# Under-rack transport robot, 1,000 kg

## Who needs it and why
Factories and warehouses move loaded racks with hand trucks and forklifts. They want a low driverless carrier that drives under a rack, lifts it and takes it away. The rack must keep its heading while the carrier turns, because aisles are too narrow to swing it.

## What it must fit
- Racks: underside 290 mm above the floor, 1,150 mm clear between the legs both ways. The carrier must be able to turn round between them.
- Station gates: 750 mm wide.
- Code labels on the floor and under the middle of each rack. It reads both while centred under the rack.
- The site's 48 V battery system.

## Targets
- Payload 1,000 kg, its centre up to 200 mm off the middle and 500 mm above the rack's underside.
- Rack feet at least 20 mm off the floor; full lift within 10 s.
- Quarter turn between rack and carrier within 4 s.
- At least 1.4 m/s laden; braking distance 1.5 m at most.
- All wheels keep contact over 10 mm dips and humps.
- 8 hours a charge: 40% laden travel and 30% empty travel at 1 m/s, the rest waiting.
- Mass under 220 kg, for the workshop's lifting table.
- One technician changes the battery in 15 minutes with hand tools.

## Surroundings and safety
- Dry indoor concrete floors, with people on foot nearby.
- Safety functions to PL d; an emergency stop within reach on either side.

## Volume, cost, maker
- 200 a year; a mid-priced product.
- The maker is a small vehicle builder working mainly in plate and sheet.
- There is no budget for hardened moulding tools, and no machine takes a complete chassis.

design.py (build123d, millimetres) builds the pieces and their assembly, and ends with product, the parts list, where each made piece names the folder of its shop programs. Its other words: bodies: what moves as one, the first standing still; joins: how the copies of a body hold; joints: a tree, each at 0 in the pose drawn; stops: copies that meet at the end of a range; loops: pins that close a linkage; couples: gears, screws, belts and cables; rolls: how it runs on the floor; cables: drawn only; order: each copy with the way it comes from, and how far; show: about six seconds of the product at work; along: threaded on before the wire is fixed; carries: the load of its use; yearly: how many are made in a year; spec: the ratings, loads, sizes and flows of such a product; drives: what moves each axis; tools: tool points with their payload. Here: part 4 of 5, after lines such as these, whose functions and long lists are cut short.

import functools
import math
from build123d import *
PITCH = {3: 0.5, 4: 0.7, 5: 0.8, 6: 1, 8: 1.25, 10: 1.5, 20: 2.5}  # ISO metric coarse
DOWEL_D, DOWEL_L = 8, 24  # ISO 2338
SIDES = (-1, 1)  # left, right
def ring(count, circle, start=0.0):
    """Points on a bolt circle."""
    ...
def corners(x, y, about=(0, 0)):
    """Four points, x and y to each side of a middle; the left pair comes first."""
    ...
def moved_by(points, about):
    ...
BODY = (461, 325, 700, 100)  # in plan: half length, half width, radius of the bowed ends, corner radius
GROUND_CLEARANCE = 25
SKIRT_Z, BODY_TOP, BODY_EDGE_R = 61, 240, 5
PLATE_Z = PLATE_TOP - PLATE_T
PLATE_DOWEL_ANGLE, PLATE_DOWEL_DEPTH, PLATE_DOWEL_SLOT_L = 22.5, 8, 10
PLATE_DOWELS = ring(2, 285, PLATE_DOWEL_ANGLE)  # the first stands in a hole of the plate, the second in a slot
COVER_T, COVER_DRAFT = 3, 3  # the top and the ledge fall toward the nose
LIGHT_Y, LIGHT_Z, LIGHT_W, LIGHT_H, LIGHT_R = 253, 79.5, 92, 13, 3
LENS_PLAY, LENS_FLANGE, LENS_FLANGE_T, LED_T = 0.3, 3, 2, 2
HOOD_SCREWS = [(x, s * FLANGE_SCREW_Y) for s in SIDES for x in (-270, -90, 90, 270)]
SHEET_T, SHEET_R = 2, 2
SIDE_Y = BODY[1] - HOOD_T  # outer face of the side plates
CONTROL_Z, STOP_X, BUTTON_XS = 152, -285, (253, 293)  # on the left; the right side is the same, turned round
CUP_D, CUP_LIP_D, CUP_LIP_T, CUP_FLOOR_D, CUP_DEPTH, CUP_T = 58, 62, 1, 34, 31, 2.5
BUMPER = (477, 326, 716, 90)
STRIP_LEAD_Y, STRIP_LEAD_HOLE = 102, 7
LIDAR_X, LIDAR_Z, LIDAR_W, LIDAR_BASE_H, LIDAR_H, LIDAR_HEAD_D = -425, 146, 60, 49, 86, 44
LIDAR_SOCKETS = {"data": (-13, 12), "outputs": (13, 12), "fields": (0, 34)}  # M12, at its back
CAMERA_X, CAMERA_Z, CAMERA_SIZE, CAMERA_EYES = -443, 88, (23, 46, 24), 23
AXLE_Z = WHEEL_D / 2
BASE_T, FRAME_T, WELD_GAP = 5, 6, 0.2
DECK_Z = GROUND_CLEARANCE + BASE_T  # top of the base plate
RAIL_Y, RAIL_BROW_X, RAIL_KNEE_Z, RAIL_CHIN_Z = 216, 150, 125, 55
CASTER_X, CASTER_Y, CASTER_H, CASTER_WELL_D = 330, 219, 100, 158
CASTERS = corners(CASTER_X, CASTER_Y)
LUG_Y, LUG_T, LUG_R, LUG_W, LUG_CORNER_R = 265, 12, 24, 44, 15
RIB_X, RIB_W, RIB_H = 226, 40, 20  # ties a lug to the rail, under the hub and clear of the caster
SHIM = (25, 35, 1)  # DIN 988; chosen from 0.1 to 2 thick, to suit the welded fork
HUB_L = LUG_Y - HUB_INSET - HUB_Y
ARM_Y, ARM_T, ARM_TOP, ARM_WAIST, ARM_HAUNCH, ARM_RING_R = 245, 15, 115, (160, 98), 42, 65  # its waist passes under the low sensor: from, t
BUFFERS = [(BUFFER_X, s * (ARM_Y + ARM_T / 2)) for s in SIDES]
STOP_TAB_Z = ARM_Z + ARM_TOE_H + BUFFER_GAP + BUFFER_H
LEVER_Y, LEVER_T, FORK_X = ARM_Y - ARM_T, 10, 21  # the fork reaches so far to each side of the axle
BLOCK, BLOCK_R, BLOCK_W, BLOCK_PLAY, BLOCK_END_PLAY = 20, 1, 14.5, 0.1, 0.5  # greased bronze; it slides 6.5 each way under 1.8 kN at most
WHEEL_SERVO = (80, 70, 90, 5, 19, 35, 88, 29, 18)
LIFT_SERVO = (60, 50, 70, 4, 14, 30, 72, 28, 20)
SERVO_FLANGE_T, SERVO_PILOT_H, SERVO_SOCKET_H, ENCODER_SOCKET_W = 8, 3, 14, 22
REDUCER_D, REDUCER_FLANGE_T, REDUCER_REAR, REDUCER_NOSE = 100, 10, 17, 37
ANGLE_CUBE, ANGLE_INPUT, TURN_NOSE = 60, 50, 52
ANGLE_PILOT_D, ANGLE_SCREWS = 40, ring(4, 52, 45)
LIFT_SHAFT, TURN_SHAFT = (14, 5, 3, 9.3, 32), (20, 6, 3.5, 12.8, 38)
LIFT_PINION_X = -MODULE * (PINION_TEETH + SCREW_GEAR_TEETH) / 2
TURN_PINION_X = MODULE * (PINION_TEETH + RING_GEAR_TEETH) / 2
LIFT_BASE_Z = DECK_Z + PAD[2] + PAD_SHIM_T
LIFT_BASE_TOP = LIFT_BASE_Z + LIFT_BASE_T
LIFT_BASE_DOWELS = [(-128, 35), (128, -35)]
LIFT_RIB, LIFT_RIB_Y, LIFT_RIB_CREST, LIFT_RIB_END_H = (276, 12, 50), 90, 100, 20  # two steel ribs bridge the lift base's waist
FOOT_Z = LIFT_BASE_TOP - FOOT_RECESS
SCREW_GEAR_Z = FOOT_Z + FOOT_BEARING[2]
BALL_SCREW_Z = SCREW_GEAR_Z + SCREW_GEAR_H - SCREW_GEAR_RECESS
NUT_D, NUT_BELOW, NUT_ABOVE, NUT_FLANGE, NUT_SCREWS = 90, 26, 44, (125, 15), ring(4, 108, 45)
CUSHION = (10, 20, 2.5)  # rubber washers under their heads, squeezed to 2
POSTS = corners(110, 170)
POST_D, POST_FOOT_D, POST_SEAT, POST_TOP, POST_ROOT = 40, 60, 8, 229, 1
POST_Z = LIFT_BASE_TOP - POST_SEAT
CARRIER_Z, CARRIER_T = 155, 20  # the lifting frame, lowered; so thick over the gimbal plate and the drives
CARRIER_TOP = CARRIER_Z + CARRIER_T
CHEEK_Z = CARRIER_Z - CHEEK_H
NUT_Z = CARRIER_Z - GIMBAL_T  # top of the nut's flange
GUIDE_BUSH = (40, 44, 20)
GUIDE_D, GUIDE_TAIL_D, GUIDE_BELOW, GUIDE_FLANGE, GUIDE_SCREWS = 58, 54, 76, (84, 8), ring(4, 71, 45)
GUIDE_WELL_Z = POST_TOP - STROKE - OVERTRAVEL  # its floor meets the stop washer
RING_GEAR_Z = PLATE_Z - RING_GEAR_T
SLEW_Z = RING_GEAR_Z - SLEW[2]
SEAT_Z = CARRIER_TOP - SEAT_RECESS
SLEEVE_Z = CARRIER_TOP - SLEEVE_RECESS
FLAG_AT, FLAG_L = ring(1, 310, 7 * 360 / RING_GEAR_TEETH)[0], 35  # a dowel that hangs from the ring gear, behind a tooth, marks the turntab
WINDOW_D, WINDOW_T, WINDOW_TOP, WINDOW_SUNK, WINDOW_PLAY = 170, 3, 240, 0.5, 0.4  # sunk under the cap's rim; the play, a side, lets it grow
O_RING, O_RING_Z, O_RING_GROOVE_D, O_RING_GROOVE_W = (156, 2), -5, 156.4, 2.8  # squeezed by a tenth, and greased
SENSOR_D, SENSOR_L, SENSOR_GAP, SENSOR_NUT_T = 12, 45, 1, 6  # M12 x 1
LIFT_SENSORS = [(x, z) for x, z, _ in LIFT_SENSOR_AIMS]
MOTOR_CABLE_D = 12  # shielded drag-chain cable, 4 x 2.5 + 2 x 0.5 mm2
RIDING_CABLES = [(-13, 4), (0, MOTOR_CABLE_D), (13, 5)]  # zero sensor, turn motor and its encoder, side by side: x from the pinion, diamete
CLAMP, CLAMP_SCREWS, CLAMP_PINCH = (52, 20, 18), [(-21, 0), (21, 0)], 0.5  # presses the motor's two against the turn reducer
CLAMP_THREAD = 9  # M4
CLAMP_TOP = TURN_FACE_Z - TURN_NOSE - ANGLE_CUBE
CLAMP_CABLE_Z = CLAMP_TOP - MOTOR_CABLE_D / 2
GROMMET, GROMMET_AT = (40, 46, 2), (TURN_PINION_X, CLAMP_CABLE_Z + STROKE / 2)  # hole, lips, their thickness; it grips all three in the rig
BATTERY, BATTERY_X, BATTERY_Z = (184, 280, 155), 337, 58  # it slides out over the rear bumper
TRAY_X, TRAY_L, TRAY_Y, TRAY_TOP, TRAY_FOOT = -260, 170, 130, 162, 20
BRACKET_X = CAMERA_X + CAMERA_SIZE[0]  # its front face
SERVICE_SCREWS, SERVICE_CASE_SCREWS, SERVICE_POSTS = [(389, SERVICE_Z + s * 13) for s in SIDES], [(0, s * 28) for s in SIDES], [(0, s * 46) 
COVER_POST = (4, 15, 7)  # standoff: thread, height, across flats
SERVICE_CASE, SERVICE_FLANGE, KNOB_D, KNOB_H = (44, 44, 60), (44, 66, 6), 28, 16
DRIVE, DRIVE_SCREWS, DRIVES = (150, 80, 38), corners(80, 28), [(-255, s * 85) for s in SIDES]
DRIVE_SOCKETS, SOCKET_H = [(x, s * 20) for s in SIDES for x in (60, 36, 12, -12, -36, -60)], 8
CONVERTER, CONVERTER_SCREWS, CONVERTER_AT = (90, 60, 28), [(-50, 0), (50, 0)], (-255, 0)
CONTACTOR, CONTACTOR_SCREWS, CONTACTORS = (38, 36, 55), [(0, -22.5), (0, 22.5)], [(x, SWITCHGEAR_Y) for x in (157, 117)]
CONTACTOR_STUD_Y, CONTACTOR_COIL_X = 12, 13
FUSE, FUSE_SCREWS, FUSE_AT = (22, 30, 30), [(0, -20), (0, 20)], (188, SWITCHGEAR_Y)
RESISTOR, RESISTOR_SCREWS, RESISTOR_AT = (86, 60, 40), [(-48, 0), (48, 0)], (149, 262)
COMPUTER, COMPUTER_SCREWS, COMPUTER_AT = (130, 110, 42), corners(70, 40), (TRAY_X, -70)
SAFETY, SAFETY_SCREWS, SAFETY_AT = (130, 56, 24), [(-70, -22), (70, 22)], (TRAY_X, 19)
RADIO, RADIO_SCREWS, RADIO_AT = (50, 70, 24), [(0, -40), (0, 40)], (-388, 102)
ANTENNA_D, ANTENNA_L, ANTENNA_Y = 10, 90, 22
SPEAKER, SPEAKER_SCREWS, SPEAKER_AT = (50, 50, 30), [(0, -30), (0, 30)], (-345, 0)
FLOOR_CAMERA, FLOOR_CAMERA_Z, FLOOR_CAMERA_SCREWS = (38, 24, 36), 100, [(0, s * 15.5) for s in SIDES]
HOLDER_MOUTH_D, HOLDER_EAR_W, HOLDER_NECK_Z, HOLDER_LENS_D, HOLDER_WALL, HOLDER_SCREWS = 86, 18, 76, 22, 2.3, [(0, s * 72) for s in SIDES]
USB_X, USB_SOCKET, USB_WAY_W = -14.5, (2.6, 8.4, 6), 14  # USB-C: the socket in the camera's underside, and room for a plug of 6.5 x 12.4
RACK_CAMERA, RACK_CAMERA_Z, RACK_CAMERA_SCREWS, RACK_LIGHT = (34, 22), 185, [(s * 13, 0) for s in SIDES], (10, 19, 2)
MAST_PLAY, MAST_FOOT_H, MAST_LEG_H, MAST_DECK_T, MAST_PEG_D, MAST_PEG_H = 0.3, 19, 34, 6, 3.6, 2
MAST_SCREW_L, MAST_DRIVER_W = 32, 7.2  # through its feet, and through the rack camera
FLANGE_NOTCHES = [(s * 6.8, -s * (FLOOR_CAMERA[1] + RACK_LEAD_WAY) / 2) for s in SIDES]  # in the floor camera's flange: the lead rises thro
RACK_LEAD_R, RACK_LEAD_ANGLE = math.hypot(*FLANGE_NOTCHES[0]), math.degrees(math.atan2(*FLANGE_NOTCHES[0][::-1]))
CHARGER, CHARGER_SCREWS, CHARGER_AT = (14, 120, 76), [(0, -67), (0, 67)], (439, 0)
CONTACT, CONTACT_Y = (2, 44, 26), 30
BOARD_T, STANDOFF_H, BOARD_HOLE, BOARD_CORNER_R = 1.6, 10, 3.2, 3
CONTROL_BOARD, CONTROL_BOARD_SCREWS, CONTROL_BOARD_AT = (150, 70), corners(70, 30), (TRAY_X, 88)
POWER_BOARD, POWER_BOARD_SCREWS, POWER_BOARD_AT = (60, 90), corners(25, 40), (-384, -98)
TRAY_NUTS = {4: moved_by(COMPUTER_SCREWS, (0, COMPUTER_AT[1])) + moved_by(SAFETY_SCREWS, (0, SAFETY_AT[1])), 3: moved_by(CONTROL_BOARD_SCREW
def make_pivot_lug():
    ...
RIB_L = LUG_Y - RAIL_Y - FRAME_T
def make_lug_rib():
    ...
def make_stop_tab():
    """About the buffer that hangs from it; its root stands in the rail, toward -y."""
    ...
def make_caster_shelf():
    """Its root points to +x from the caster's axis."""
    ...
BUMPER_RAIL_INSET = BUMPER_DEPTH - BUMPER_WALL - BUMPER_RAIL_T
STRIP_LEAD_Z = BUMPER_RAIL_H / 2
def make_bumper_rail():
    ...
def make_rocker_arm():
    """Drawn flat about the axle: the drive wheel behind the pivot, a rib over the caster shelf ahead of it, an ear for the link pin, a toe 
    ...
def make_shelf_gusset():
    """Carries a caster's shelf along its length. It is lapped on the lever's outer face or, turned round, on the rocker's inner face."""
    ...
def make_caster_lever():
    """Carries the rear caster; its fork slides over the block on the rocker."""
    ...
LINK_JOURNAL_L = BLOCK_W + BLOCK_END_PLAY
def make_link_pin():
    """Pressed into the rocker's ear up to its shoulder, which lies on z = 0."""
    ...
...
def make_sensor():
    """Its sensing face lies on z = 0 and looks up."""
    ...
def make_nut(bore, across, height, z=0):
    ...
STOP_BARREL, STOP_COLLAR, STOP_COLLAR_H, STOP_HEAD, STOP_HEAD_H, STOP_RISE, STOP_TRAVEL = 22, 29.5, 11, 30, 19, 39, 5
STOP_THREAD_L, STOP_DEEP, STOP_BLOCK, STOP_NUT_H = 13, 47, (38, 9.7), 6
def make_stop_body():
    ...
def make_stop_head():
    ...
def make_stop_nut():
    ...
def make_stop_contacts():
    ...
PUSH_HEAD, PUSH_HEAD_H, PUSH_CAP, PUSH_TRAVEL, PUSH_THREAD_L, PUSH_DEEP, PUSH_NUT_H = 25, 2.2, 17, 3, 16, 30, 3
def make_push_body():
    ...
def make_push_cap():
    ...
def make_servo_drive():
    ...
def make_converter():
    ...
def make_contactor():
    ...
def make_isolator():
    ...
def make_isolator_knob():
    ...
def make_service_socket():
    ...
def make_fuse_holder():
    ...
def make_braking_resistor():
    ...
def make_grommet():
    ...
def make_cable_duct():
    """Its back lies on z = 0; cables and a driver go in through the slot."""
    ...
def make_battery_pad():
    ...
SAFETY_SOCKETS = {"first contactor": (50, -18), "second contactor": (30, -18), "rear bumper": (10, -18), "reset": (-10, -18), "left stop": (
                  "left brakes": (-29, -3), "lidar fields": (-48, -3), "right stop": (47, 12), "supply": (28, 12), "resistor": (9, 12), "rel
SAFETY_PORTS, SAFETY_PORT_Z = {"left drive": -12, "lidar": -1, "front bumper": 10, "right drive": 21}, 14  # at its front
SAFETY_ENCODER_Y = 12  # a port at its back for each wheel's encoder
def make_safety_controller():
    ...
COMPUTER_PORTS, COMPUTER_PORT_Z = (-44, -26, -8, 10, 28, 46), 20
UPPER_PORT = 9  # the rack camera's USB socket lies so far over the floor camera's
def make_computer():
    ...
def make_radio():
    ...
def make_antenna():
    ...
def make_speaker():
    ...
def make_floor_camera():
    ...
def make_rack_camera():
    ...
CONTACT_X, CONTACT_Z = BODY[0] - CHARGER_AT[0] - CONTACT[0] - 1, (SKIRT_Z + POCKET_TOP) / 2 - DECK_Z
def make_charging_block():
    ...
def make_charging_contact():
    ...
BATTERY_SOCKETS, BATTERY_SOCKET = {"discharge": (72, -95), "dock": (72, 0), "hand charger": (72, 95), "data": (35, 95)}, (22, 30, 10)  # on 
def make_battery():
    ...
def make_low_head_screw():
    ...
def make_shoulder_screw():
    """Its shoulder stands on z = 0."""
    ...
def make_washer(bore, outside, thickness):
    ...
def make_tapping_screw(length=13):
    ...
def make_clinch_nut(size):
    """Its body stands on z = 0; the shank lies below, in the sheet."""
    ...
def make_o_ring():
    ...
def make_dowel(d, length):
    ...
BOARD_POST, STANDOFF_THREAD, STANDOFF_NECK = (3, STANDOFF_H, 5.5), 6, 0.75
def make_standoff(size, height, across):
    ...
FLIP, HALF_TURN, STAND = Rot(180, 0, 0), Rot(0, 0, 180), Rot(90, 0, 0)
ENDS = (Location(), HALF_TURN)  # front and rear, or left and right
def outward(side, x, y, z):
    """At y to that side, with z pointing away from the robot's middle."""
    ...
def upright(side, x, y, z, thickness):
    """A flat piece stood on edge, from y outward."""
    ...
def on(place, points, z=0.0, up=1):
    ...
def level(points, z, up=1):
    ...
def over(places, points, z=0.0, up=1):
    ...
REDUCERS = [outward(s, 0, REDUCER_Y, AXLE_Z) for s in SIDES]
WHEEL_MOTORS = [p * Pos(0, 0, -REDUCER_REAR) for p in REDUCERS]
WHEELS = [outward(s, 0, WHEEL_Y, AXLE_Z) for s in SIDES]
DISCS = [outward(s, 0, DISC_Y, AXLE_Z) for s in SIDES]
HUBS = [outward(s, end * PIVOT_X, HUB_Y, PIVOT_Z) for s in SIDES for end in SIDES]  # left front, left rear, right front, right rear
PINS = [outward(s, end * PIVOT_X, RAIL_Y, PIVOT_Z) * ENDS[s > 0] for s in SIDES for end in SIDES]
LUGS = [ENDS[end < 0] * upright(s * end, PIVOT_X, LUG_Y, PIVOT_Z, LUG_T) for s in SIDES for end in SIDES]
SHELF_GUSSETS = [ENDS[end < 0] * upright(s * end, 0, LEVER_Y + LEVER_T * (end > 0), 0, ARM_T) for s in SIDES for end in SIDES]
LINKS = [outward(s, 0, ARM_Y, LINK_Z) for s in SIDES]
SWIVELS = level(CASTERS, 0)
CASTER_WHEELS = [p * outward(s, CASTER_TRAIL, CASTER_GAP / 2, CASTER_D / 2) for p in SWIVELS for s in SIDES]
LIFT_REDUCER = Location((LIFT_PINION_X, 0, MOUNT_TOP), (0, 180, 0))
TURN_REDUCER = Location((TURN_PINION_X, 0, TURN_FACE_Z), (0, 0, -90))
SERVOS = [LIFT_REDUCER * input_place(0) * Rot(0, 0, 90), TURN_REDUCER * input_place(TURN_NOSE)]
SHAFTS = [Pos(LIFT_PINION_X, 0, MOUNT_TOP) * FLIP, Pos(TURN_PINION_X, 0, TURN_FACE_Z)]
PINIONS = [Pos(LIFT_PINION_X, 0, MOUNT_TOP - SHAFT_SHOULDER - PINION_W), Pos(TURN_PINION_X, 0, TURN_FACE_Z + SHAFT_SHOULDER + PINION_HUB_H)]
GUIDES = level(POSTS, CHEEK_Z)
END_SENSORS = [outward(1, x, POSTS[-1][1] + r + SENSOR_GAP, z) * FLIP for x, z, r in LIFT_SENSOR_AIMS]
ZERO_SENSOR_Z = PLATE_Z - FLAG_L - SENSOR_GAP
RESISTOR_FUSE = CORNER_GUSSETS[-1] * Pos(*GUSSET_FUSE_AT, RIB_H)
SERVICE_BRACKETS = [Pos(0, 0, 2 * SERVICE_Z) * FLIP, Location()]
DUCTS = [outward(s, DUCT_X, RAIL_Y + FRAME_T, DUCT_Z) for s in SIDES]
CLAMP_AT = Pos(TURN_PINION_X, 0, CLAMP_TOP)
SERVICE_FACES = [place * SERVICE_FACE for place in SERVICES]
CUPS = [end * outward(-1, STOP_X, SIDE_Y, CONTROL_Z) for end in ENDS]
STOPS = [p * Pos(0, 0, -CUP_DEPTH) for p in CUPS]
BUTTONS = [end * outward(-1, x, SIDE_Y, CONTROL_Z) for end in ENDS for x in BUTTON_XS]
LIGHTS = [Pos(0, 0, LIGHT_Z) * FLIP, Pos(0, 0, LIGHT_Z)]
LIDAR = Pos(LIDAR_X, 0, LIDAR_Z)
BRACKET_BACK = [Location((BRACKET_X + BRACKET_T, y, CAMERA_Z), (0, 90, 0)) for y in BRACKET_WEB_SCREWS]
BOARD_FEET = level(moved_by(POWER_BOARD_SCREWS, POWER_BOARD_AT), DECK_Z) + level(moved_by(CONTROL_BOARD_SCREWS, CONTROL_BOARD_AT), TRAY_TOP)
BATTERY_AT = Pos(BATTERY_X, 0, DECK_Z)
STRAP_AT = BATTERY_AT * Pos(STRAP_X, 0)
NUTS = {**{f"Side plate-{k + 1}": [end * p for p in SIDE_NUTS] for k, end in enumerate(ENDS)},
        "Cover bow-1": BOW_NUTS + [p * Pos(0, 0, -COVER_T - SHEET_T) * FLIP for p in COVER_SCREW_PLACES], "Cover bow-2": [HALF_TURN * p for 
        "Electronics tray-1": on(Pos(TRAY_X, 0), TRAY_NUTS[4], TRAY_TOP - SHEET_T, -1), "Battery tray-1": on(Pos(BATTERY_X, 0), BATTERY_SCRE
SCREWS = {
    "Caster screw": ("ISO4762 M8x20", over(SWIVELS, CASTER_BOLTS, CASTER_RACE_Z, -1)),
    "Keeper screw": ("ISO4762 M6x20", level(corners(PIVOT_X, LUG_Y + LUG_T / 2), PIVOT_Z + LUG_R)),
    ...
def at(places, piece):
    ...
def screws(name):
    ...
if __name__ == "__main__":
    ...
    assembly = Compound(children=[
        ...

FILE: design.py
        *at([Pos(*p, STOP_TAB_Z) * ENDS[p[1] < 0] for p in BUFFERS], make_stop_tab()),  # Stop tab
        *at(level(corners(RIB_X, LUG_Y - RIB_L / 2), DECK_Z), make_lug_rib()),  # Lug rib
        *at(LUGS, make_pivot_lug()),  # Pivot lug
        *at([Pos(x, y, CASTER_H) * ENDS[x > 0] for x, y in CASTERS], make_caster_shelf()),  # Caster shelf
        *at([end * Pos(0, 0, DECK_Z) for end in ENDS], make_bumper_rail()),  # Bumper rail
        *at([upright(s, 0, ARM_Y, AXLE_Z, ARM_T) for s in SIDES], make_rocker_arm()),  # Rocker arm
        *at(SHELF_GUSSETS, make_shelf_gusset()),  # Shelf gusset
        *at([upright(s, 0, LEVER_Y, 0, LEVER_T) for s in SIDES], make_caster_lever()),  # Caster lever
        *at(LINKS, make_link_pin()),  # Link pin
        *at([p * Pos(0, 0, BLOCK_END_PLAY / 2 - LINK_JOURNAL_L) for p in LINKS], make_slide_block()),  # Slide block
        *at(HUBS, make_rocker_hub()),  # Rocker hub
        *at([p * end for p in HUBS for end in (FLIP, Pos(0, 0, HUB_L))], make_pivot_bush()),  # Pivot bush
        *at([p * Pos(0, 0, z) for p in PINS for z in (FRAME_T, LUG_Y - RAIL_Y - SHIM[2])], make_washer(*SHIM)),  # Shim
        *at(PINS, make_pivot_pin()),  # Pivot pin
        *at(level(BUFFERS, DECK_Z) + level(BUFFERS, STOP_TAB_Z, -1), make_buffer()),  # Buffer
        *at(SWIVELS, make_caster_plate()),  # Caster plate
        *at(SWIVELS, make_caster_fork()),  # Caster fork
        *at(CASTER_WHEELS, make_caster_wheel()),  # Caster wheel
        *at(REDUCERS, make_wheel_reducer_housing()),  # Wheel reducer housing
        *at([p * Pos(0, 0, z) for p in REDUCERS for z in REDUCER_BEARING_ZS], make_ring(*REDUCER_BEARING)),  # Wheel reducer bearing
        *at([p * Pos(0, 0, REDUCER_NOSE - REDUCER_SEAL_T) for p in REDUCERS], make_ring(*REDUCER_BEARING[:2], REDUCER_SEAL_T)),  # Wheel reducer seal
        *at(REDUCERS, make_wheel_reducer_output()),  # Wheel reducer output
        *at(REDUCERS, make_wheel_reducer_sun()),  # Wheel reducer sun
        *at(WHEEL_MOTORS, make_servo_stator(WHEEL_SERVO)),  # Wheel motor stator
        *at(WHEEL_MOTORS, make_servo_rotor(WHEEL_SERVO)),  # Wheel motor rotor
        *at(WHEEL_MOTORS, make_servo_brake(WHEEL_SERVO)),  # Wheel motor brake
        *at(WHEEL_MOTORS, make_servo_encoder(WHEEL_SERVO)),  # Wheel motor encoder
        *at(WHEELS, make_wheel_rim()),  # Wheel rim
        *at(WHEELS, make_tyre()),  # Tyre
        *at(DISCS, make_wheel_disc()),  # Wheel disc
        Pos(0, 0, LIFT_BASE_Z) * make_lift_base(),  # Lift base-1
        *at([upright(s, 0, LIFT_RIB_Y - LIFT_RIB[1] / 2, LIFT_BASE_TOP, LIFT_RIB[1]) for s in SIDES], make_lift_rib()),  # Lift rib
        *at(level(POSTS, POST_Z), make_guide_post()),  # Guide post
        *at(level(POSTS, POST_TOP), make_stop_washer()),  # Stop washer
        Pos(0, 0, FOOT_Z) * make_foot_bearing_outer_ring(),  # Foot bearing outer ring-1
        Pos(0, 0, FOOT_Z) * make_foot_bearing_inner_ring(),  # Foot bearing inner ring-1
        Pos(0, 0, SCREW_GEAR_Z) * make_screw_gear(),  # Screw gear-1
        Pos(0, 0, BALL_SCREW_Z) * make_ball_screw(),  # Ball screw-1
        Pos(0, 0, NUT_Z) * make_ball_nut(),  # Ball nut-1
        Pos(0, 0, NUT_Z) * make_gimbal_plate(),  # Gimbal plate-1
        *at(level(NUT_SCREWS, NUT_Z), make_shoulder_screw()),  # Nut screw
        *at(level(NUT_SCREWS, SEAT_Z), make_washer(*CUSHION)),  # Cushion
        Pos(LIFT_PINION_X, 0, LIFT_BASE_TOP) * make_lift_drive_mount(),  # Lift drive mount-1
        LIFT_REDUCER * make_angle_reducer_housing(0, LIFT_SHAFT),  # Lift reducer housing-1
        SHAFTS[0] * make_angle_reducer_output(0, LIFT_SHAFT),  # Lift reducer output-1
        SERVOS[0] * make_angle_reducer_input(),  # Lift reducer input-1
        TURN_REDUCER * make_angle_reducer_housing(TURN_NOSE, TURN_SHAFT),  # Turn reducer housing-1
        SHAFTS[1] * make_angle_reducer_output(TURN_NOSE, TURN_SHAFT),  # Turn reducer output-1
        SERVOS[1] * make_angle_reducer_input(),  # Turn reducer input-1
        SERVOS[0] * make_servo_stator(LIFT_SERVO),  # Lift motor stator-1
        SERVOS[0] * make_servo_rotor(LIFT_SERVO),  # Lift motor rotor-1
        SERVOS[0] * make_servo_brake(LIFT_SERVO),  # Lift motor brake-1
        SERVOS[0] * make_servo_encoder(LIFT_SERVO),  # Lift motor encoder-1
        SERVOS[1] * make_servo_stator(LIFT_SERVO),  # Turn motor stator-1
        SERVOS[1] * make_servo_rotor(LIFT_SERVO),  # Turn motor rotor-1
        SERVOS[1] * make_servo_brake(LIFT_SERVO),  # Turn motor brake-1
        SERVOS[1] * make_servo_encoder(LIFT_SERVO),  # Turn motor encoder-1
        SHAFTS[0] * key_place(LIFT_SHAFT) * make_key(LIFT_SHAFT),  # Lift key-1
        SHAFTS[1] * key_place(TURN_SHAFT) * make_key(TURN_SHAFT),  # Turn key-1
        PINIONS[0] * make_lift_pinion(),  # Lift pinion-1
        PINIONS[1] * make_turn_pinion(),  # Turn pinion-1
        Pos(0, 0, CARRIER_Z) * make_lifting_frame(),  # Lifting frame-1
        *at(GUIDES, make_guide_housing()),  # Guide housing
        *at([Pos(x, y, z) for z in (CHEEK_Z - GUIDE_BELOW + 1, GUIDE_WELL_Z - GUIDE_BUSH[2] - 1) for x, y in POSTS], make_ring(*GUIDE_BUSH)),  # Guide bush
        Pos(TURN_PINION_X, 0, SLEEVE_Z) * make_turn_drive_mount(),  # Turn drive mount-1
        CLAMP_AT * make_cable_clamp(),  # Cable clamp-1
        upright(1, GROMMET_AT[0], RAIL_Y, GROMMET_AT[1], FRAME_T) * make_grommet(),  # Grommet-1
        *at(DUCTS, make_cable_duct()),  # Cable duct
        Pos(0, 0, SEAT_Z) * make_bearing_seat(),  # Bearing seat-1
        Pos(0, 0, SLEW_Z) * make_slewing_inner_ring(),  # Slewing inner ring-1
        Pos(0, 0, SLEW_Z) * make_slewing_outer_ring(),  # Slewing outer ring-1
        Pos(0, 0, RING_GEAR_Z) * make_ring_gear(),  # Ring gear-1
        Pos(*FLAG_AT, ZERO_SENSOR_Z + SENSOR_GAP) * make_dowel(DOWEL_D, FLAG_L),  # Flag pin-1
        Pos(0, 0, RING_GEAR_Z) * make_centre_cap(),  # Centre cap-1
        Pos(0, 0, WINDOW_TOP - WINDOW_T) * make_cap_window(),  # Cap window-1
        Pos(0, 0, RING_GEAR_Z + O_RING_Z) * make_o_ring(),  # O-ring-1
        Pos(0, 0, CARRIER_TOP) * make_gear_guard(),  # Gear guard-1
        Pos(0, 0, PLATE_Z) * make_top_plate(),  # Top plate-1
        *at(level(LIFT_BASE_DOWELS, GROUND_CLEARANCE) + level(PLATE_DOWELS, PLATE_Z + PLATE_DOWEL_DEPTH - 2 - DOWEL_L), make_dowel(DOWEL_D, DOWEL_L)),  # Dowel

        *at([*END_SENSORS, Pos(*FLAG_AT, ZERO_SENSOR_Z)], make_sensor()),  # Sensor
        *at([*(outward(1, x, RAIL_Y + FRAME_T, z) for x, z in LIFT_SENSORS), Pos(*FLAG_AT, CARRIER_TOP)], make_nut(SENSOR_D, 18, SENSOR_NUT_T)),  # Sensor nut
        *at(ENDS, make_side_plate()),  # Side plate
        *at(ENDS, make_cover_bow()),  # Cover bow
        Location() * make_hood(),  # Hood-1
        ENDS[0] * make_front_cover(),  # Front cover-1
        ENDS[1] * make_rear_cover(),  # Rear cover-1
        *at([end * Pos(0, 0, DECK_Z) for end in ENDS], make_bumper()),  # Bumper
        *at([end * Pos(0, 0, DECK_Z + STRIP_LEAD_Z) for end in ENDS], make_contact_strip()),  # Contact strip
        *at(LIGHTS, make_light_lens()),  # Light lens
        *at(LIGHTS, make_led_strip()),  # LED strip
        *at(CUPS, make_stop_cup()),  # Stop cup
        *at(STOPS, make_stop_body()),  # Stop button body
        *at(STOPS, make_stop_head()),  # Stop button head
        *at([p * Pos(0, 0, -CUP_T) for p in STOPS], make_stop_nut()),  # Stop button nut
        *at(STOPS, make_stop_contacts()),  # Stop button contacts
        *at(BUTTONS, make_push_body()),  # Push button body
        *at(BUTTONS, make_push_cap()),  # Push button cap
        *at(BUTTONS, make_nut(STOP_BARREL + 0.08, PUSH_HEAD, -PUSH_NUT_H, -SHEET_T)),  # Push button nut
        Location() * make_sensor_bracket(),  # Sensor bracket-1
        LIDAR * make_lidar_base(),  # Lidar base-1
        LIDAR * make_lidar_head(),  # Lidar head-1
        Pos(CAMERA_X, 0, CAMERA_Z) * make_depth_camera(),  # Depth camera-1
        Location() * make_camera_bezel(),  # Camera bezel-1
        *at(BRACKET_BACK[2:], make_tapping_screw()),  # Bezel screw
        Pos(0, 0, HOLDER_Z) * make_camera_holder(),  # Camera holder-1
        Pos(0, 0, FLOOR_CAMERA_Z) * make_floor_camera(),  # Floor camera-1
        Pos(0, 0, MAST_Z) * make_camera_mast(),  # Camera mast-1
        *at(level(FLOOR_CAMERA_SCREWS, MAST_Z + MAST_FOOT_H), make_tapping_screw(MAST_SCREW_L)),  # Holder screw
        Pos(0, 0, RACK_CAMERA_Z) * make_rack_camera(),  # Rack camera-1
        *at(level(RACK_CAMERA_SCREWS, RACK_CAMERA_Z + RACK_CAMERA[1]), make_tapping_screw(MAST_SCREW_L)),  # Mast screw
        *at(level(DRIVES, DECK_Z), make_servo_drive()),  # Servo drive
        Pos(*CONVERTER_AT, DECK_Z) * make_converter(),  # Converter-1
        *at(SERVICE_BRACKETS, make_service_bracket()),  # Service bracket
        SERVICE_FACES[0] * make_isolator(),  # Isolator-1
        SERVICE_FACES[0] * make_isolator_knob(),  # Isolator knob-1
        SERVICE_FACES[1] * make_service_socket(),  # Service socket-1
        *at(over(SERVICE_FACES, SERVICE_POSTS), make_standoff(*COVER_POST)),  # Cover post
        Pos(*RESISTOR_AT, DECK_Z) * make_braking_resistor(),  # Braking resistor-1
        *at(level(CONTACTORS, DECK_Z), make_contactor()),  # Contactor
        Pos(*FUSE_AT, DECK_Z) * make_fuse_holder(),  # Fuse holder-1
        RESISTOR_FUSE * make_fuse_holder(),  # Resistor fuse-1
        Pos(*RADIO_AT, DECK_Z) * make_radio(),  # Radio-1
        *at(level(moved_by([(-12, s * ANTENNA_Y) for s in SIDES], RADIO_AT), DECK_Z + RADIO[2]), make_antenna()),  # Antenna
        Pos(*SPEAKER_AT, DECK_Z) * make_speaker(),  # Speaker-1
        Pos(*CHARGER_AT, DECK_Z) * make_charging_block(),  # Charging block-1
        *at(level(moved_by([(CONTACT_X, s * CONTACT_Y) for s in SIDES], CHARGER_AT), DECK_Z + CONTACT_Z), make_charging_contact()),  # Charging contact
        Pos(TRAY_X, 0, 0) * make_electronics_tray(),  # Electronics tray-1
        Pos(*COMPUTER_AT, TRAY_TOP) * make_computer(),  # Computer-1
        Pos(*SAFETY_AT, TRAY_TOP) * make_safety_controller(),  # Safety controller-1
        *at(BOARD_FEET, make_standoff(*BOARD_POST)),  # Standoff
        Pos(*POWER_BOARD_AT, DECK_Z + STANDOFF_H) * make_power_board(),  # Power board-1
        Pos(*CONTROL_BOARD_AT, TRAY_TOP + STANDOFF_H) * make_control_board(),  # Control board-1
        BATTERY_AT * make_battery_tray(),  # Battery tray-1
        Pos(BATTERY_X, 0, BATTERY_Z) * make_battery(),  # Battery-1
        STRAP_AT * make_battery_strap(),  # Battery strap-1
        STRAP_AT * Pos(0, 0, STRAP_H) * make_battery_pad(),  # Battery pad-1
        *at([p for places in NUTS.values() for p in places], make_clinch_nut(4)),  # Clinch nut
        *at(on(Pos(TRAY_X, 0), TRAY_NUTS[3], TRAY_TOP - SHEET_T, -1), make_clinch_nut(3)),  # Board nut
        *screws("Caster screw"),  # Caster screw
        *screws("Keeper screw"),  # Keeper screw
        *screws("Reducer screw"),  # Reducer screw
        *screws("Wheel motor screw"),  # Wheel motor screw
        *screws("Rim screw"),  # Rim screw
        *screws("Hub screw"),  # Hub screw
        *screws("Lift base screw"),  # Lift base screw
        *screws("Rib screw"),  # Rib screw
        *screws("Post screw"),  # Post screw
        *screws("Foot bearing screw"),  # Foot bearing screw
        *screws("Screw gear screw"),  # Screw gear screw
        *screws("Mount screw"),  # Mount screw
        *screws("Face screw"),  # Face screw
        *screws("Servo screw"),  # Servo screw
        *screws("Set screw"),  # Set screw
        *screws("Guide screw"),  # Guide screw
        *screws("Stop washer screw"),  # Stop washer screw
        *screws("Sleeve screw"),  # Sleeve screw
        *screws("Clamp screw"),  # Clamp screw
        *screws("Guard screw"),  # Guard screw
        *screws("Inner ring screw"),  # Inner ring screw
        *screws("Outer ring screw"),  # Outer ring screw
        *screws("Plate screw"),  # Plate screw
        *screws("Unit screw"),  # Unit screw
        *screws("Funnel screw"),  # Funnel screw
        *screws("Rear screw"),  # Rear screw
        *screws("Service screw"),  # Service screw
        *screws("Duct screw"),  # Duct screw
        *screws("Computer screw"),  # Computer screw
        *screws("Board screw"),  # Board screw
        *screws("Strap screw"),  # Strap screw
        *screws("Battery screw"),  # Battery screw
        *screws("Lidar screw"),  # Lidar screw
        *screws("Camera screw"),  # Camera screw
        *screws("Floor screw"),  # Floor screw
        *screws("Bow screw"),  # Bow screw
        *at(level(HOOD_SCREWS, BODY_TOP), make_low_head_screw()),  # Hood screw
        *screws("Cover screw"),  # Cover screw
    ])


# ================================================================ harness
# sockets of the two boards, from each board's middle
CONTROL_SOCKETS = {"left light": (-66, -17), "right light": (-66, 0), "supply": (-66, 16), "power board": (-55, -9), "drives": (-55, 10), "computer": (-36, -28), "safety": (28, -28),
                   **{name: (55 - 17 * k, 28) for k, name in enumerate(("high", "low", "zero", "battery", "start", "service"))}}
POWER_SOCKETS = {"supply": (20, 0), "converter": (20, 22), "precharge": (20, -22), "control": (-22, 20), "button": (-22, -22)}
CONTROL_TOP, POWER_TOP = TRAY_TOP + STANDOFF_H + BOARD_T, DECK_Z + STANDOFF_H + BOARD_T
DRIVE_TOP, CONTACTOR_TOP = DECK_Z + DRIVE[2] + SOCKET_H, DECK_Z + CONTACTOR[2] + SOCKET_H
LANES, TIERS = (233, 243, 253), (198, 208, 217, 226)  # places in a duct: out from the middle, and above the floor
DROP_Y, WINDOW_WAY, RISER_YS = 158, 132, (256, 263, 250)  # between tray and caster shelf, through the tray's window, and outside grommet and lever
RED, BLACK, ORANGE, GREEN, GREY = (f"{colour} rubber" for colour in ("red", "black", "orange", "green", "grey"))


def cable(d, finish, path, body="frame", riding=0):
    """A cable along straight legs with bends of over three diameters; its first points ride on the body named."""
    path = [Vector(*p) for p in path]
    ways = [(b - a).normalized() for a, b in zip(path, path[1:])]
    points = [(path[0], ways[0])]
    for corner, before, after in zip(path[1:], ways, ways[1:]):
        back = 3.2 * d * math.tan(math.radians(before.get_angle(after)) / 2)
        points += [(corner - before * back, before), (corner + after * back, after)]
    points.append((path[-1], ways[-1]))
    points = [p for k, p in enumerate(points) if not k or (p[0] - points[k - 1][0]).length > 1]
    return {"d": d, "finish": finish, "through": [[body if k < riding else "frame", [round(v, 2) for v in p], [round(v, 4) for v in way]] for k, (p, way) in enumerate(points)]}


def down_to(socket, height):
    """The last two corners of a cable that drops into a socket."""
    return [(*socket[:2], height), socket]


def up_from(socket, height):
    return down_to(socket, height)[::-1]


def control(name):
    return (*moved_by([CONTROL_SOCKETS[name]], CONTROL_BOARD_AT)[0], CONTROL_TOP)


def power(name, aside=0):
    x, y = moved_by([POWER_SOCKETS[name]], POWER_BOARD_AT)[0]
    return x, y + aside, POWER_TOP


def safety(name):
    return (*moved_by([SAFETY_SOCKETS[name]], SAFETY_AT)[0], TRAY_TOP + SAFETY[2] + SOCKET_H / 2)


def drive(side, number, row=1, along=0, aside=0):
    """A socket of the servo drive on that side, counted from the rear; row 1 is the outer row, -1 the inner."""
    x, y = DRIVE_SOCKETS[number]
    return DRIVES[0][0] + x + along, side * (DRIVES[1][1] + row * abs(y) + aside), DRIVE_TOP


def stud(contactor, way):
    x, y = CONTACTORS[contactor]
    return x, y + way * CONTACTOR_STUD_Y, CONTACTOR_TOP


def terminal(k, behind):
    """On top of the isolator or the service socket, so far behind its bracket."""
    return tuple((SERVICE_FACES[k] * Pos(0, (SERVICE_CASE[1] + SOCKET_H) / 2, -behind)).position)


def battery(name, dx, dy):
    x, y = BATTERY_SOCKETS[name]
    return BATTERY_X + x + dx, y + dy, BATTERY_Z + BATTERY[2] + BATTERY_SOCKET[2] / 2


def motor(place, servo, number, aside=0):
    return tuple((place * Pos(-servo[0] / 2 - SERVO_SOCKET_H, aside, -servo_sockets(servo)[number])).position)


def lidar(name):
    y, z = LIDAR_SOCKETS[name]
    return LIDAR_X + LIDAR_W / 2 + 10, y, LIDAR_Z + z


def fuse_terminals(place):
    return [tuple((place * Pos(0, 8 * s, FUSE[2] + SOCKET_H)).position) for s in SIDES]


def resistor(x, y):
    return RESISTOR_AT[0] + x, RESISTOR_AT[1] + y, DECK_Z + RESISTOR[2]


def along(side, lane, tier, enters, socket):
    """Forward through a duct, from x = enters to the level of a socket."""
    return [(x, side * LANES[lane], TIERS[tier]) for x in (enters, socket[0])]


def to_tray(side, lane, tier, enters, socket):
    return [*along(side, lane, tier, enters, socket), *down_to(socket, TIERS[tier])]


def to_drive(side, lane, enters, socket):
    """From a duct's lowest tier, down beside the tray and in at its window."""
    return [*along(side, lane, 0, enters, socket), *((socket[0], side * DROP_Y, z) for z in (TIERS[0], WINDOW_WAY)), *down_to(socket, WINDOW_WAY)]


def from_front(name, height, out):
    """Up from a socket at the control board's front, and over the tray's edge."""
    return [*up_from(control(name), height), (out, control(name)[1], height)]


def port(number, out, down=None, above=0):
    """Out of the computer's front, and down."""
    y, z = COMPUTER_AT[1] + COMPUTER_PORTS[number], TRAY_TOP + COMPUTER_PORT_Z + above
    return [(COMPUTER_AT[0] - COMPUTER[0] / 2 - 1, y, z), (out, y, z), *([(out, y, down)] if down else [])]


def safety_port(name, out, down=None):
    y, z = SAFETY_AT[1] + SAFETY_PORTS[name], TRAY_TOP + SAFETY_PORT_Z
    return [(SAFETY_AT[0] - SAFETY[0] / 2 - 1, y, z), (out, y, z), *([(out, y, down)] if down else [])]


def to_grommet(k, finish, start, *onward):
    """From the lifting frame, free over 140 or more, and through the grommet: the stroke flexes it in bends of over ten diameters."""
    dx, d = RIDING_CABLES[k]
    fixed = cable(d, finish, [(GROMMET_AT[0] + dx, RAIL_Y - 3, GROMMET_AT[1]), (GROMMET_AT[0] + dx, RISER_YS[k], GROMMET_AT[1]), *onward])
    return {**fixed, "through": cable(d, finish, start, "lifting frame", 99)["through"] + fixed["through"]}


def power_cables():
    main, low, top = 6.5, TIERS[0], TIERS[-1]
    plus, minus = terminal(0, 44), terminal(0, 56)
    converter = [(CONVERTER_AT[0] - 35, s * 22, DECK_Z + CONVERTER[2] + SOCKET_H) for s in SIDES]
    fuse, chopper_fuse = fuse_terminals(Pos(*FUSE_AT, DECK_Z)), fuse_terminals(RESISTOR_FUSE)
    hand, chopper = battery("hand charger", 0, BATTERY_SOCKET[1] / 2), [drive(1, 4, along=5 * s) for s in SIDES]
    cables = [
        cable(main, RED, [*up_from(plus, low), (plus[0], stud(0, 1)[1], low), *down_to(stud(0, 1), low)]),
        cable(main, RED, [*up_from(stud(0, -1), 116), *down_to(stud(1, -1), 116)]),
        cable(main, RED, [*up_from(stud(1, 1), low), *to_drive(-1, 1, 80, drive(-1, 4, along=-5))]),
        cable(main, BLACK, [*up_from(minus, low), *to_drive(-1, 0, minus[0], drive(-1, 4, along=5))]),
        cable(4, RED, [*up_from(tuple(Vector(stud(0, 1)) + (5, 0, 0)), 108), *down_to(fuse[1], 108)]),
        cable(4, RED, [*up_from(fuse[0], low), (100, fuse[0][1], low), (80, -LANES[2], low), (-305, -LANES[2], low), (-364, -DROP_Y, low), (-364, -DROP_Y, 108), *down_to(power("supply", -2), 108)]),
        cable(4, BLACK, [*up_from(power("supply", 2.5), 92), *down_to(drive(-1, 4, along=5, aside=-6), 92)]),
        cable(4, RED, [*up_from(power("precharge"), 92), (-320, power("precharge")[1], 92), *down_to(drive(-1, 4, along=-5, aside=6), 92)]),
        cable(6, BLACK, [*up_from(power("converter"), 90), (-330, -35, 90), *down_to(converter[0], 90)]),
        cable(6, BLACK, [*from_front("supply", 196, -368), (-368, control("supply")[1], 90), (-330, 35, 90), *down_to(converter[1], 90)]),
        cable(7, BLACK, [hand, (hand[0], 140, hand[2]), *down_to(terminal(1, 22), hand[2])]),
        # from the chopper through its fuse to the braking resistor, and back
        cable(4, ORANGE, [*up_from(chopper[1], 96), (chopper[1][0], 146, 96), (-256, 172, 140), *down_to(chopper_fuse[1], 140)]),
        cable(4, ORANGE, [*up_from(chopper_fuse[0], 128), (-228, 210, 128), (-228, 210, top), (-228, LANES[1], top), (110, LANES[1], top), *down_to(resistor(13, 24), top)]),
        cable(4, ORANGE, [*up_from(resistor(1, 24), top), (100, LANES[2], top), (-276, LANES[2], top), (-276, DROP_Y, top), (-276, DROP_Y, WINDOW_WAY), *down_to(chopper[0], WINDOW_WAY)]),
    ]
    for s, colour, behind in zip(SIDES, (RED, BLACK), (16, 28)):
        cell, dock = battery("discharge", -6 * s, -BATTERY_SOCKET[1] / 2), battery("dock", BATTERY_SOCKET[0] / 2, 8 * s)
        cables += [
            cable(main, colour, [cell, *down_to(terminal(0, behind), cell[2])]),
            cable(main, colour, [*up_from(drive(-1, 4, -1, 5 * s), 108), *down_to(drive(1, 4, -1, 5 * s), 108)]),
            cable(5, colour, [*up_from((CHARGER_AT[0], dock[1], DECK_Z + CHARGER[2]), dock[2]), dock]),
        ]
    return cables


def motor_cables():
    cables, over_beam = [], DRIVE_TOP + 40
    for s, place, rocker in zip(SIDES, WHEEL_MOTORS, ("left rocker", "right rocker")):
        power_end, (lower, upper) = motor(place, WHEEL_SERVO, 0), sorted((motor(place, WHEEL_SERVO, 1, 5 * k) for k in SIDES), key=lambda p: p[2])
        back = (SAFETY_AT[0] + SAFETY[0] / 2 + 1, SAFETY_AT[1] + s * SAFETY_ENCODER_Y, TRAY_TOP + SAFETY_PORT_Z)
        cables += [
            cable(MOTOR_CABLE_D, ORANGE, [power_end, (-70, *power_end[1:]), (-125, s * 122, over_beam), *down_to(drive(s, 0), over_beam)], rocker, 1),
            cable(5, GREEN, [lower, (-75, *lower[1:]), (-140, s * 102, 96), *down_to(drive(s, 1, -1), 96)], rocker, 1),
            cable(4, GREEN, [upper, (-70, *upper[1:]), (-110, s * 100, 108), (-166, s * 86, 108), (-166, s * 86, back[2]), (-180, s * 62, back[2]), (-180, *back[1:]), back], rocker, 1),
        ]
    for number, (d, colour) in enumerate(((MOTOR_CABLE_D, ORANGE), (5, GREEN))):
        x, y, z = motor(SERVOS[0], LIFT_SERVO, number)
        cables.append(cable(d, colour, [(x, y, z), (x, y - 15, z), *down_to(drive(-1, 2 + number), z)]))
    (x, y, _), encoder = (motor(SERVOS[1], LIFT_SERVO, number) for number in (0, 1))
    aside, encoder_z, free, socket, duct_z = x + RIDING_CABLES[2][0], CLAMP_TOP - RIDING_CABLES[2][1] / 2, ANGLE_CUBE / 2 + 3, drive(1, 2), TIERS[0] + 2
    encoder_socket = drive(1, 3)
    return cables + [
        to_grommet(1, ORANGE, [(x, y + 8, CLAMP_CABLE_Z), (x, free, CLAMP_CABLE_Z)], (x, RISER_YS[1], duct_z), (90, LANES[2], duct_z), *((socket[0], y, duct_z) for y in (LANES[2], 196)), *down_to(socket, 95)),
        to_grommet(2, GREEN, [*up_from(encoder, 58), (aside, -100, 58), (aside, -40, encoder_z), (aside, free, encoder_z)], (aside, RISER_YS[2], TIERS[0]), *along(1, 1, 0, 160, (-172,)),
                               (encoder_socket[0], DROP_Y, TIERS[0]), (encoder_socket[0], DROP_Y, WINDOW_WAY), *down_to(encoder_socket, WINDOW_WAY)),
    ]


def rack_camera_lead():
    """Beside the floor camera's lead through the cross beam, in a double bight between the pads, and up the funnel's wall and the mast.
    The bight lets both cameras drop out of the screw on it."""
    deck, rows, turns, (x, y) = DECK_Z + 2, (5, 33, 61), (-52, -116), FLANGE_NOTCHES[0]
    front = [*port(1, -366, 156, UPPER_PORT), (-366, rows[0], 148), (-366, rows[0], 78), (-188, rows[0], 78), (-188, rows[0], deck)]
    bight = [(turn, row, deck) for k, turn in enumerate(turns) for row in rows[k:k + 2]]
    funnel = [(x * rows[2] / y, rows[2], deck), *((*ring(1, circle, RACK_LEAD_ANGLE)[0], z) for circle, z in ((112, deck), (69, deck + 6))), (x, y, HOLDER_NECK_Z - 4)]
    return cable(4, BLACK, [*front, *bight, *funnel, (x, y, 147), *down_to((0, 0, RACK_CAMERA_Z), 157)])


def signal_cables():
    half, stop_y, tabs_y = STOP_BLOCK[0] / 2, SIDE_Y - CUP_DEPTH - STOP_DEEP + 8, SIDE_Y - PUSH_DEEP - 7
    strip_x, strip_z = BUMPER[0] - BUMPER[2] + math.sqrt((BUMPER[2] - BUMPER_RAIL_INSET) ** 2 - STRIP_LEAD_Y ** 2), DECK_Z + STRIP_LEAD_Z
    led_y = LIGHT_Y - LIGHT_W / 2 + 8
    led_x = BODY[0] - BODY[2] + math.sqrt((BODY[2] - COVER_T - LENS_FLANGE_T - LED_T) ** 2 - led_y ** 2)
    coils = [(x + CONTACTOR_COIL_X, y, CONTACTOR_TOP) for x, y in CONTACTORS]
    low, high = (tuple((place * Pos(0, 0, -SENSOR_L)).position) for place in END_SENSORS)
    zero, zero_x, data = (*FLAG_AT, ZERO_SENSOR_Z - SENSOR_L), GROMMET_AT[0] + RIDING_CABLES[0][0], battery("data", 0, BATTERY_SOCKET[1] / 2)
    deck, brakes = DECK_Z + 2, [safety(f"{side} brakes") for side in ("left", "right")]
    return [
        # safety controller
        cable(4, GREY, [*up_from(coils[0], TIERS[2]), (150, -LANES[1], TIERS[2]), *to_tray(-1, 0, 2, 125, safety("first contactor"))]),
        cable(4, GREY, [*up_from(coils[1], TIERS[2]), *to_tray(-1, 1, 2, 90, safety("second contactor"))]),
        cable(3, GREY, [(strip_x, -STRIP_LEAD_Y, strip_z), (430, -STRIP_LEAD_Y, strip_z), (422, -148, strip_z), (422, -148, 85), (408, -205, 85), (392, -205, 100), (392, -212, TIERS[1]),
                        *to_tray(-1, 0, 1, 350, safety("rear bumper"))]),
        cable(3, GREY, [(BUTTON_XS[1], -tabs_y, CONTROL_Z), (BUTTON_XS[1], -274, CONTROL_Z), (BUTTON_XS[1], -274, TIERS[1]), (200, -LANES[2], TIERS[1]), *to_tray(-1, 1, 1, 170, safety("reset"))]),
        cable(5, GREY, [(STOP_X - half, -stop_y, CONTROL_Z + 5), (-324, -stop_y, CONTROL_Z + 5), (-324, -stop_y, TIERS[1]), (safety("left stop")[0], -160, TIERS[1]), *down_to(safety("left stop"), TIERS[1])]),
        cable(5, GREY, [(-STOP_X - half, stop_y + 10, CONTROL_Z + 5), (245, stop_y + 10, CONTROL_Z + 5), (245, stop_y + 10, TIERS[3]), *to_tray(1, 0, 3, 200, safety("right stop"))]),
        cable(3, GREY, [*safety_port("front bumper", -380, 115), (-380, STRIP_LEAD_Y, 115), (-430, STRIP_LEAD_Y, 115), (-430, STRIP_LEAD_Y, strip_z), (-strip_x, STRIP_LEAD_Y, strip_z)]),
        cable(4, GREY, [*safety_port("lidar", -348), (-370, *lidar("outputs")[1:]), lidar("outputs")]),
        cable(4, GREY, [*up_from(safety("lidar fields"), 204), (-350, 8, 204), (-370, *lidar("fields")[1:]), lidar("fields")]),
        cable(4, GREY, [*safety_port("right drive", -352, 116), *down_to(drive(1, 5), 116)]),
        cable(4, GREY, [*safety_port("left drive", -352, 116), *down_to(drive(-1, 5), 116)]),
        *(cable(4, GREY, [*up_from(socket, z), (out, y, z), (out, y, 142), (-300, s * 50, 142), *down_to(drive(s, 3, -1), 142)]) for s, socket, out, y, z in zip(SIDES, brakes, (-352, -356), (-8, 52), (206, 204))),
        cable(4, GREY, [*up_from(control("safety"), 205), *down_to(safety("supply"), 205)]),
        cable(3, GREY, [*up_from(resistor(-32, 6), TIERS[2]), *to_tray(1, 1, 2, 90, safety("resistor"))]),
        # buttons
        cable(3, GREY, [(BUTTON_XS[0], -tabs_y, CONTROL_Z), (BUTTON_XS[0], -268, CONTROL_Z), (BUTTON_XS[0], -268, TIERS[3]), (150, -LANES[2], TIERS[3]), (-180, -LANES[2], TIERS[3]), (-240, -264, TIERS[1]),
                        (-335, -264, TIERS[1]), (-380, -DROP_Y, 185), (-380, -DROP_Y, 100), *down_to(power("button"), 100)]),
        cable(3, GREY, [(-BUTTON_XS[0], tabs_y, CONTROL_Z), (-BUTTON_XS[0], 268, CONTROL_Z), (-BUTTON_XS[0], 268, TIERS[2]), (-266, 140, TIERS[2]), *down_to(control("start"), TIERS[2])]),
        cable(4, GREY, [(-BUTTON_XS[1], tabs_y, CONTROL_Z), (-BUTTON_XS[1], 268, CONTROL_Z), (-283, 268, 212), (-283, 60, 212), *down_to(safety("release"), 212)]),
        # control board
        cable(4, GREY, [*from_front("power board", 204, -362), (-362, control("power board")[1], 126), *down_to(power("control"), 126)]),
        cable(5, GREY, [*from_front("drives", 204, -354), (-354, control("drives")[1], 104), *down_to(drive(1, 5, -1, -5), 104)]),
        cable(5, GREY, [*up_from(drive(1, 5, -1, 5), 100), *down_to(drive(-1, 5, -1, 5), 100)]),
        cable(4, GREY, [data, (data[0], LANES[1] - 40, data[2]), *to_tray(1, 1, 1, data[0], control("battery"))]),
        cable(3, GREY, [*up_from(terminal(1, 42), TIERS[1]), *to_tray(1, 2, 1, terminal(1, 42)[0], control("service"))]),
        to_grommet(0, GREY, [*up_from(zero, 122), (zero[0] + 10, zero[1] + 20, 122)], (zero_x, RISER_YS[0], 145), (165, 274, 175), (165, 274, 213), (165, LANES[0], 213), *to_tray(1, 0, 1, 120, control("zero"))),
        cable(4, GREY, [low, (low[0], 276, low[2]), (control("low")[0], 276, 188), *down_to(control("low"), 188)]),
        cable(4, GREY, [high, (high[0], 276, high[2]), (135, 276, TIERS[2]), *to_tray(1, 0, 2, 135, control("high"))]),
        *(cable(3, GREY, [*from_front(name, 190, out), (out, control(name)[1], 170), (out, s * 150, 170), (-404, s * led_y, 150), (-404, s * led_y, LIGHT_Z), (-led_x, s * led_y, LIGHT_Z)])
          for s, name, out in zip(SIDES, ("left light", "right light"), (-386, -386))),
        # computer
        cable(4, GREY, [*port(5, -340, 212), (-340, 20, 212), *down_to(control("computer"), 212)]),
        cable(5, GREEN, [*port(4, -350), (-366, *lidar("data")[1:]), lidar("data")]),
        cable(4, BLACK, [*port(3, -356, 140), (-395, 0, CAMERA_Z), (BRACKET_X, 0, CAMERA_Z)]),
        cable(4, GREEN, [*port(2, -376, 138), *down_to((RADIO_AT[0] + 12, RADIO_AT[1] - 20, DECK_Z + RADIO[2] + SOCKET_H), 138)]),
        rack_camera_lead(),
        # a bight between the pads lets the funnel drop until the floor camera is unplugged
        cable(4, BLACK, [*port(1, -350, 146), (-360, 0, 130), (-360, 0, 78), (-188, 0, 78), (-188, 0, deck), (-140, 0, deck), (-105, -55, deck), (-70, 0, deck), (-34, 0, deck), *down_to((USB_X, 0, FLOOR_CAMERA_Z), HOLDER_NECK_Z - 8)]),
        cable(3, BLACK, [*port(0, -356, 104), *down_to((SPEAKER_AT[0] - 11, -12, DECK_Z + SPEAKER[2]), 104)]),
    ]

# ================================================================ the product
def copies(name, *numbers):
    return [f"{name}-{n}" for n in numbers]


def some(name, first=1, last=None):
    """Copies first to last; all of a kind of screw if no last is given."""
    return copies(name, *range(first, (last or len(SCREWS[name][1])) + 1))


def share(name, k, each):
    """The k-th lot of so many copies."""
    return some(name, k * each + 1, (k + 1) * each)


def nth(k, *names):
    return [f"{name}-{k + 1}" for name in names]


def made(folder, material, finish):
    return {"folder": folder, "material": material, "finish": finish}


def bought(name, material, finish, grams, threads=(), **more):
    return {"bought": name, "material": material, "finish": finish, "grams": grams, **({"threads": list(threads)} if threads else {}), **more}


def thread(d, start, end, male=False, pitch=None):
    return {"male": male, "d": d, "pitch": pitch or PITCH[d], "from": list(start), "to": list(end)}


def tapped(d, points, start, end):
    return [thread(d, (*p, start), (*p, end)) for p in points]


def angle_reducer_threads(nose):
    flange = [[tuple((input_place(nose) * Pos(*p, z)).position) for z in (0, 11)] for p in ring(4, LIFT_SERVO[2], 45)]
    under = tapped(4, [(y, x) for x, y in CLAMP_SCREWS], -nose - ANGLE_CUBE, CLAMP_THREAD - nose - ANGLE_CUBE) if nose else []
    return tapped(5, ANGLE_SCREWS, 0, -10) + [thread(LIFT_SERVO[3], *ends) for ends in flange] + under


def standoff_threads(size, height, _):
    return [thread(size, (0, 0, -STANDOFF_NECK), (0, 0, -STANDOFF_THREAD), True), thread(size, (0, 0, height), (0, 0, height - STANDOFF_THREAD))]


def put(names, way=None, travel=0):
    return {"put": names if isinstance(names, list) else [names], **({"from": list(way), "travel": travel} if way else {})}


def group(name, *steps):
    return {"group": name, "steps": list(steps)}


UP, DOWN, AHEAD, ASTERN = (0, 0, 1), (0, 0, -1), (-1, 0, 0), (1, 0, 0)
SIDE_NAMES = ("left", "right")
CASTER_NAMES = [f"{side} {end} caster" for side in SIDE_NAMES for end in ("front", "rear")]
WHEEL_MOTOR_PARTS, LIFT_MOTOR_PARTS, TURN_MOTOR_PARTS = ([f"{name} motor {part}" for part in ("stator", "rotor", "brake", "encoder")] for name in ("Wheel", "Lift", "Turn"))


def caster_steps(k):
    return [put(nth(k, "Caster plate", "Caster fork") + share("Caster wheel", k, 2), DOWN, 120), put(share("Caster screw", k, 4), DOWN, 110)]


def pivot_steps(n):
    return [put(share("Shim", n, 2), UP, 170), put(nth(n, "Pivot pin"), (0, SIDES[n // 2], 0), 115), put(nth(n, "Keeper screw"), UP, 25)]


def running_gear_steps(k):
    """One side's rocker and lever, and their casters."""
    out, into, side, front, rear = (0, SIDES[k], 0), (0, -SIDES[k], 0), SIDE_NAMES[k], 2 * k, 2 * k + 1
    bushes = [[put(nth(2 * n, "Pivot bush"), into, 20), put(nth(2 * n + 1, "Pivot bush"), out, 20)] for n in (front, rear)]
    return [
        group(f"{side} link", put(nth(k, "Link pin")), put(nth(k, "Slide block"), out, 35)),
        group(f"{side} rocker", put(nth(k, "Rocker arm")), put(nth(front, "Shelf gusset"), into, 20), put(nth(front, "Rocker hub"), into, 40), put(nth(front, "Caster shelf"), AHEAD, 100),
              *bushes[0], put(f"@{side} link", into, 20)),
        {"put": [f"@{side} rocker"], "path": [[0, 0, 8], [-30, 0, 0], [0, 0, 230]]},  # its toe slides under the stop tab
        *pivot_steps(front),
        group(f"{side} lever", put(nth(k, "Caster lever")), put(nth(rear, "Shelf gusset"), out, 20), put(nth(rear, "Rocker hub"), into, 40), put(nth(rear, "Caster shelf"), ASTERN, 100), *bushes[1]),
        put(f"@{side} lever", ASTERN, 490), *pivot_steps(rear),  # its fork slides over the block
        *caster_steps(front), *caster_steps(rear),
    ]


def drive_steps(k):
    """Gear motor and wheel go in from the side, with the lift in place."""
    out, into, side = (0, SIDES[k], 0), (0, -SIDES[k], 0), SIDE_NAMES[k]
    reducer = nth(k, "Wheel reducer housing", "Wheel reducer seal", "Wheel reducer output", "Wheel reducer sun") + share("Wheel reducer bearing", k, 2)
    return [
        group(f"{side} drive", put(reducer + nth(k, *WHEEL_MOTOR_PARTS)), put(share("Wheel motor screw", k, 4), into, 160)),
        put(f"@{side} drive", out, 230), put(share("Reducer screw", k, 8), out, 30),
        group(f"{side} wheel", put(nth(k, "Wheel rim")), {"put": nth(k, "Tyre"), "in_place": "poured"}, put(nth(k, "Wheel disc"), out, 20), put(share("Rim screw", k, 8), out, 25)),
        put(f"@{side} wheel", out, 60), put(share("Hub screw", k, 6), out, 25),
    ]


def nuts_of(sheet):
    before = sum(len(NUTS[other]) for other in list(NUTS)[:list(NUTS).index(sheet)])
    return some("Clinch nut", before + 1, before + len(NUTS[sheet]))


def clinched(sheet):
    """A sheet and its nuts, in lots of four at most."""
    return [put(sheet), *(put(nuts_of(sheet)[n:n + 4], NUTS[sheet][n].z_axis.direction, 5) for n in range(0, len(NUTS[sheet]), 4))]


def service_steps(k, *unit):
    out = SERVICE_FACES[k].z_axis.direction
    return [put(nth(k, "Service bracket"), UP, 120), put(share("Rear screw", k + 1, 2), (0, SIDES[k], 0), 12), {"put": list(unit), "path": [list(-22 * out), [0, 0, 140]]},
            put(share("Service screw", k, 2), out, 12), put(share("Cover post", k, 2), out, 10)]


def side_steps(k):
    out, into, side = (0, SIDES[k], 0), (0, -SIDES[k], 0), SIDE_NAMES[k]
    return [
        group(f"{side} side", *clinched(f"Side plate-{k + 1}"), put(nth(k, "Stop cup"), out, 45),
              put(nth(k, "Stop button body", "Stop button head"), out, 55), put(nth(k, "Stop button nut"), into, 20), put(nth(k, "Stop button contacts"), into, 20),
              *(put(nth(n, "Push button body", "Push button cap"), out, 45) for n in (2 * k, 2 * k + 1)), put(share("Push button nut", k, 2), into, 45)),
        put(f"@{side} side", out, 100), put(share("Floor screw", k, 4), UP, 15),
    ]


ORDER = [
    put("Base plate-1"), put(some("Side rail", 1, 2), UP, 20), put(some("Cross beam", 1, 2), UP, 215), put(some("Pivot lug", 1, 4), UP, 20), put(some("Lug rib", 1, 4), UP, 90),
    put(some("Lift pad", 1, 4), UP, 20), put(some("Corner gusset", 1, 4), UP, 215), *(put(nth(k, "Stop tab"), (0, s, 0), 20) for k, s in enumerate(SIDES)),
    put(some("Bumper rail", 1, 2), UP, 30), put(some("Buffer", 1, 2), UP, 20), put(some("Buffer", 3, 4), DOWN, 20),
    put("Grommet-1", (0, 1, 0), 20),
    *running_gear_steps(0), *running_gear_steps(1),
    put([*some("Servo drive", 1, 2), *some("Contactor", 1, 2), *nth(0, "Converter", "Fuse holder", "Resistor fuse", "Speaker")], UP, 220),
    put("Braking resistor-1", (0, 1, 0), 100),
    put(["Radio-1", *some("Antenna", 1, 2)], UP, 100),
    group("front sensors", put("Sensor bracket-1"), put(nth(0, "Lidar base", "Lidar head"), UP, 20), put(some("Lidar screw"), DOWN, 12),
          put("Depth camera-1", AHEAD, 40), put(some("Camera screw"), ASTERN, 12), put("Camera bezel-1", AHEAD, 45), put(some("Bezel screw", 1, 2), ASTERN, 16)),
    put("@front sensors", UP, 100), put(some("Unit screw"), UP, 120),
    put(some("Standoff", 1, 4), UP, 15), put("Power board-1", UP, 100), put(some("Board screw", 1, 4), UP, 10),
    group("screw", put(nth(0, "Foot bearing outer ring", "Foot bearing inner ring")), put("Screw gear-1", UP, 20), put(nth(0, "Ball screw", "Ball nut"), UP, 20), put(some("Screw gear screw"), DOWN, 50)),
    group("lift drive", put(nth(0, "Lift reducer housing", "Lift reducer output", "Lift reducer input", *LIFT_MOTOR_PARTS)), put(share("Servo screw", 0, 4), AHEAD, 25),
          put("Lift drive mount-1", DOWN, 60), put(share("Face screw", 0, 4), DOWN, 20), put("Lift key-1", ASTERN, 10), put("Lift pinion-1", DOWN, 40), put("Set screw-1", ASTERN, 15)),
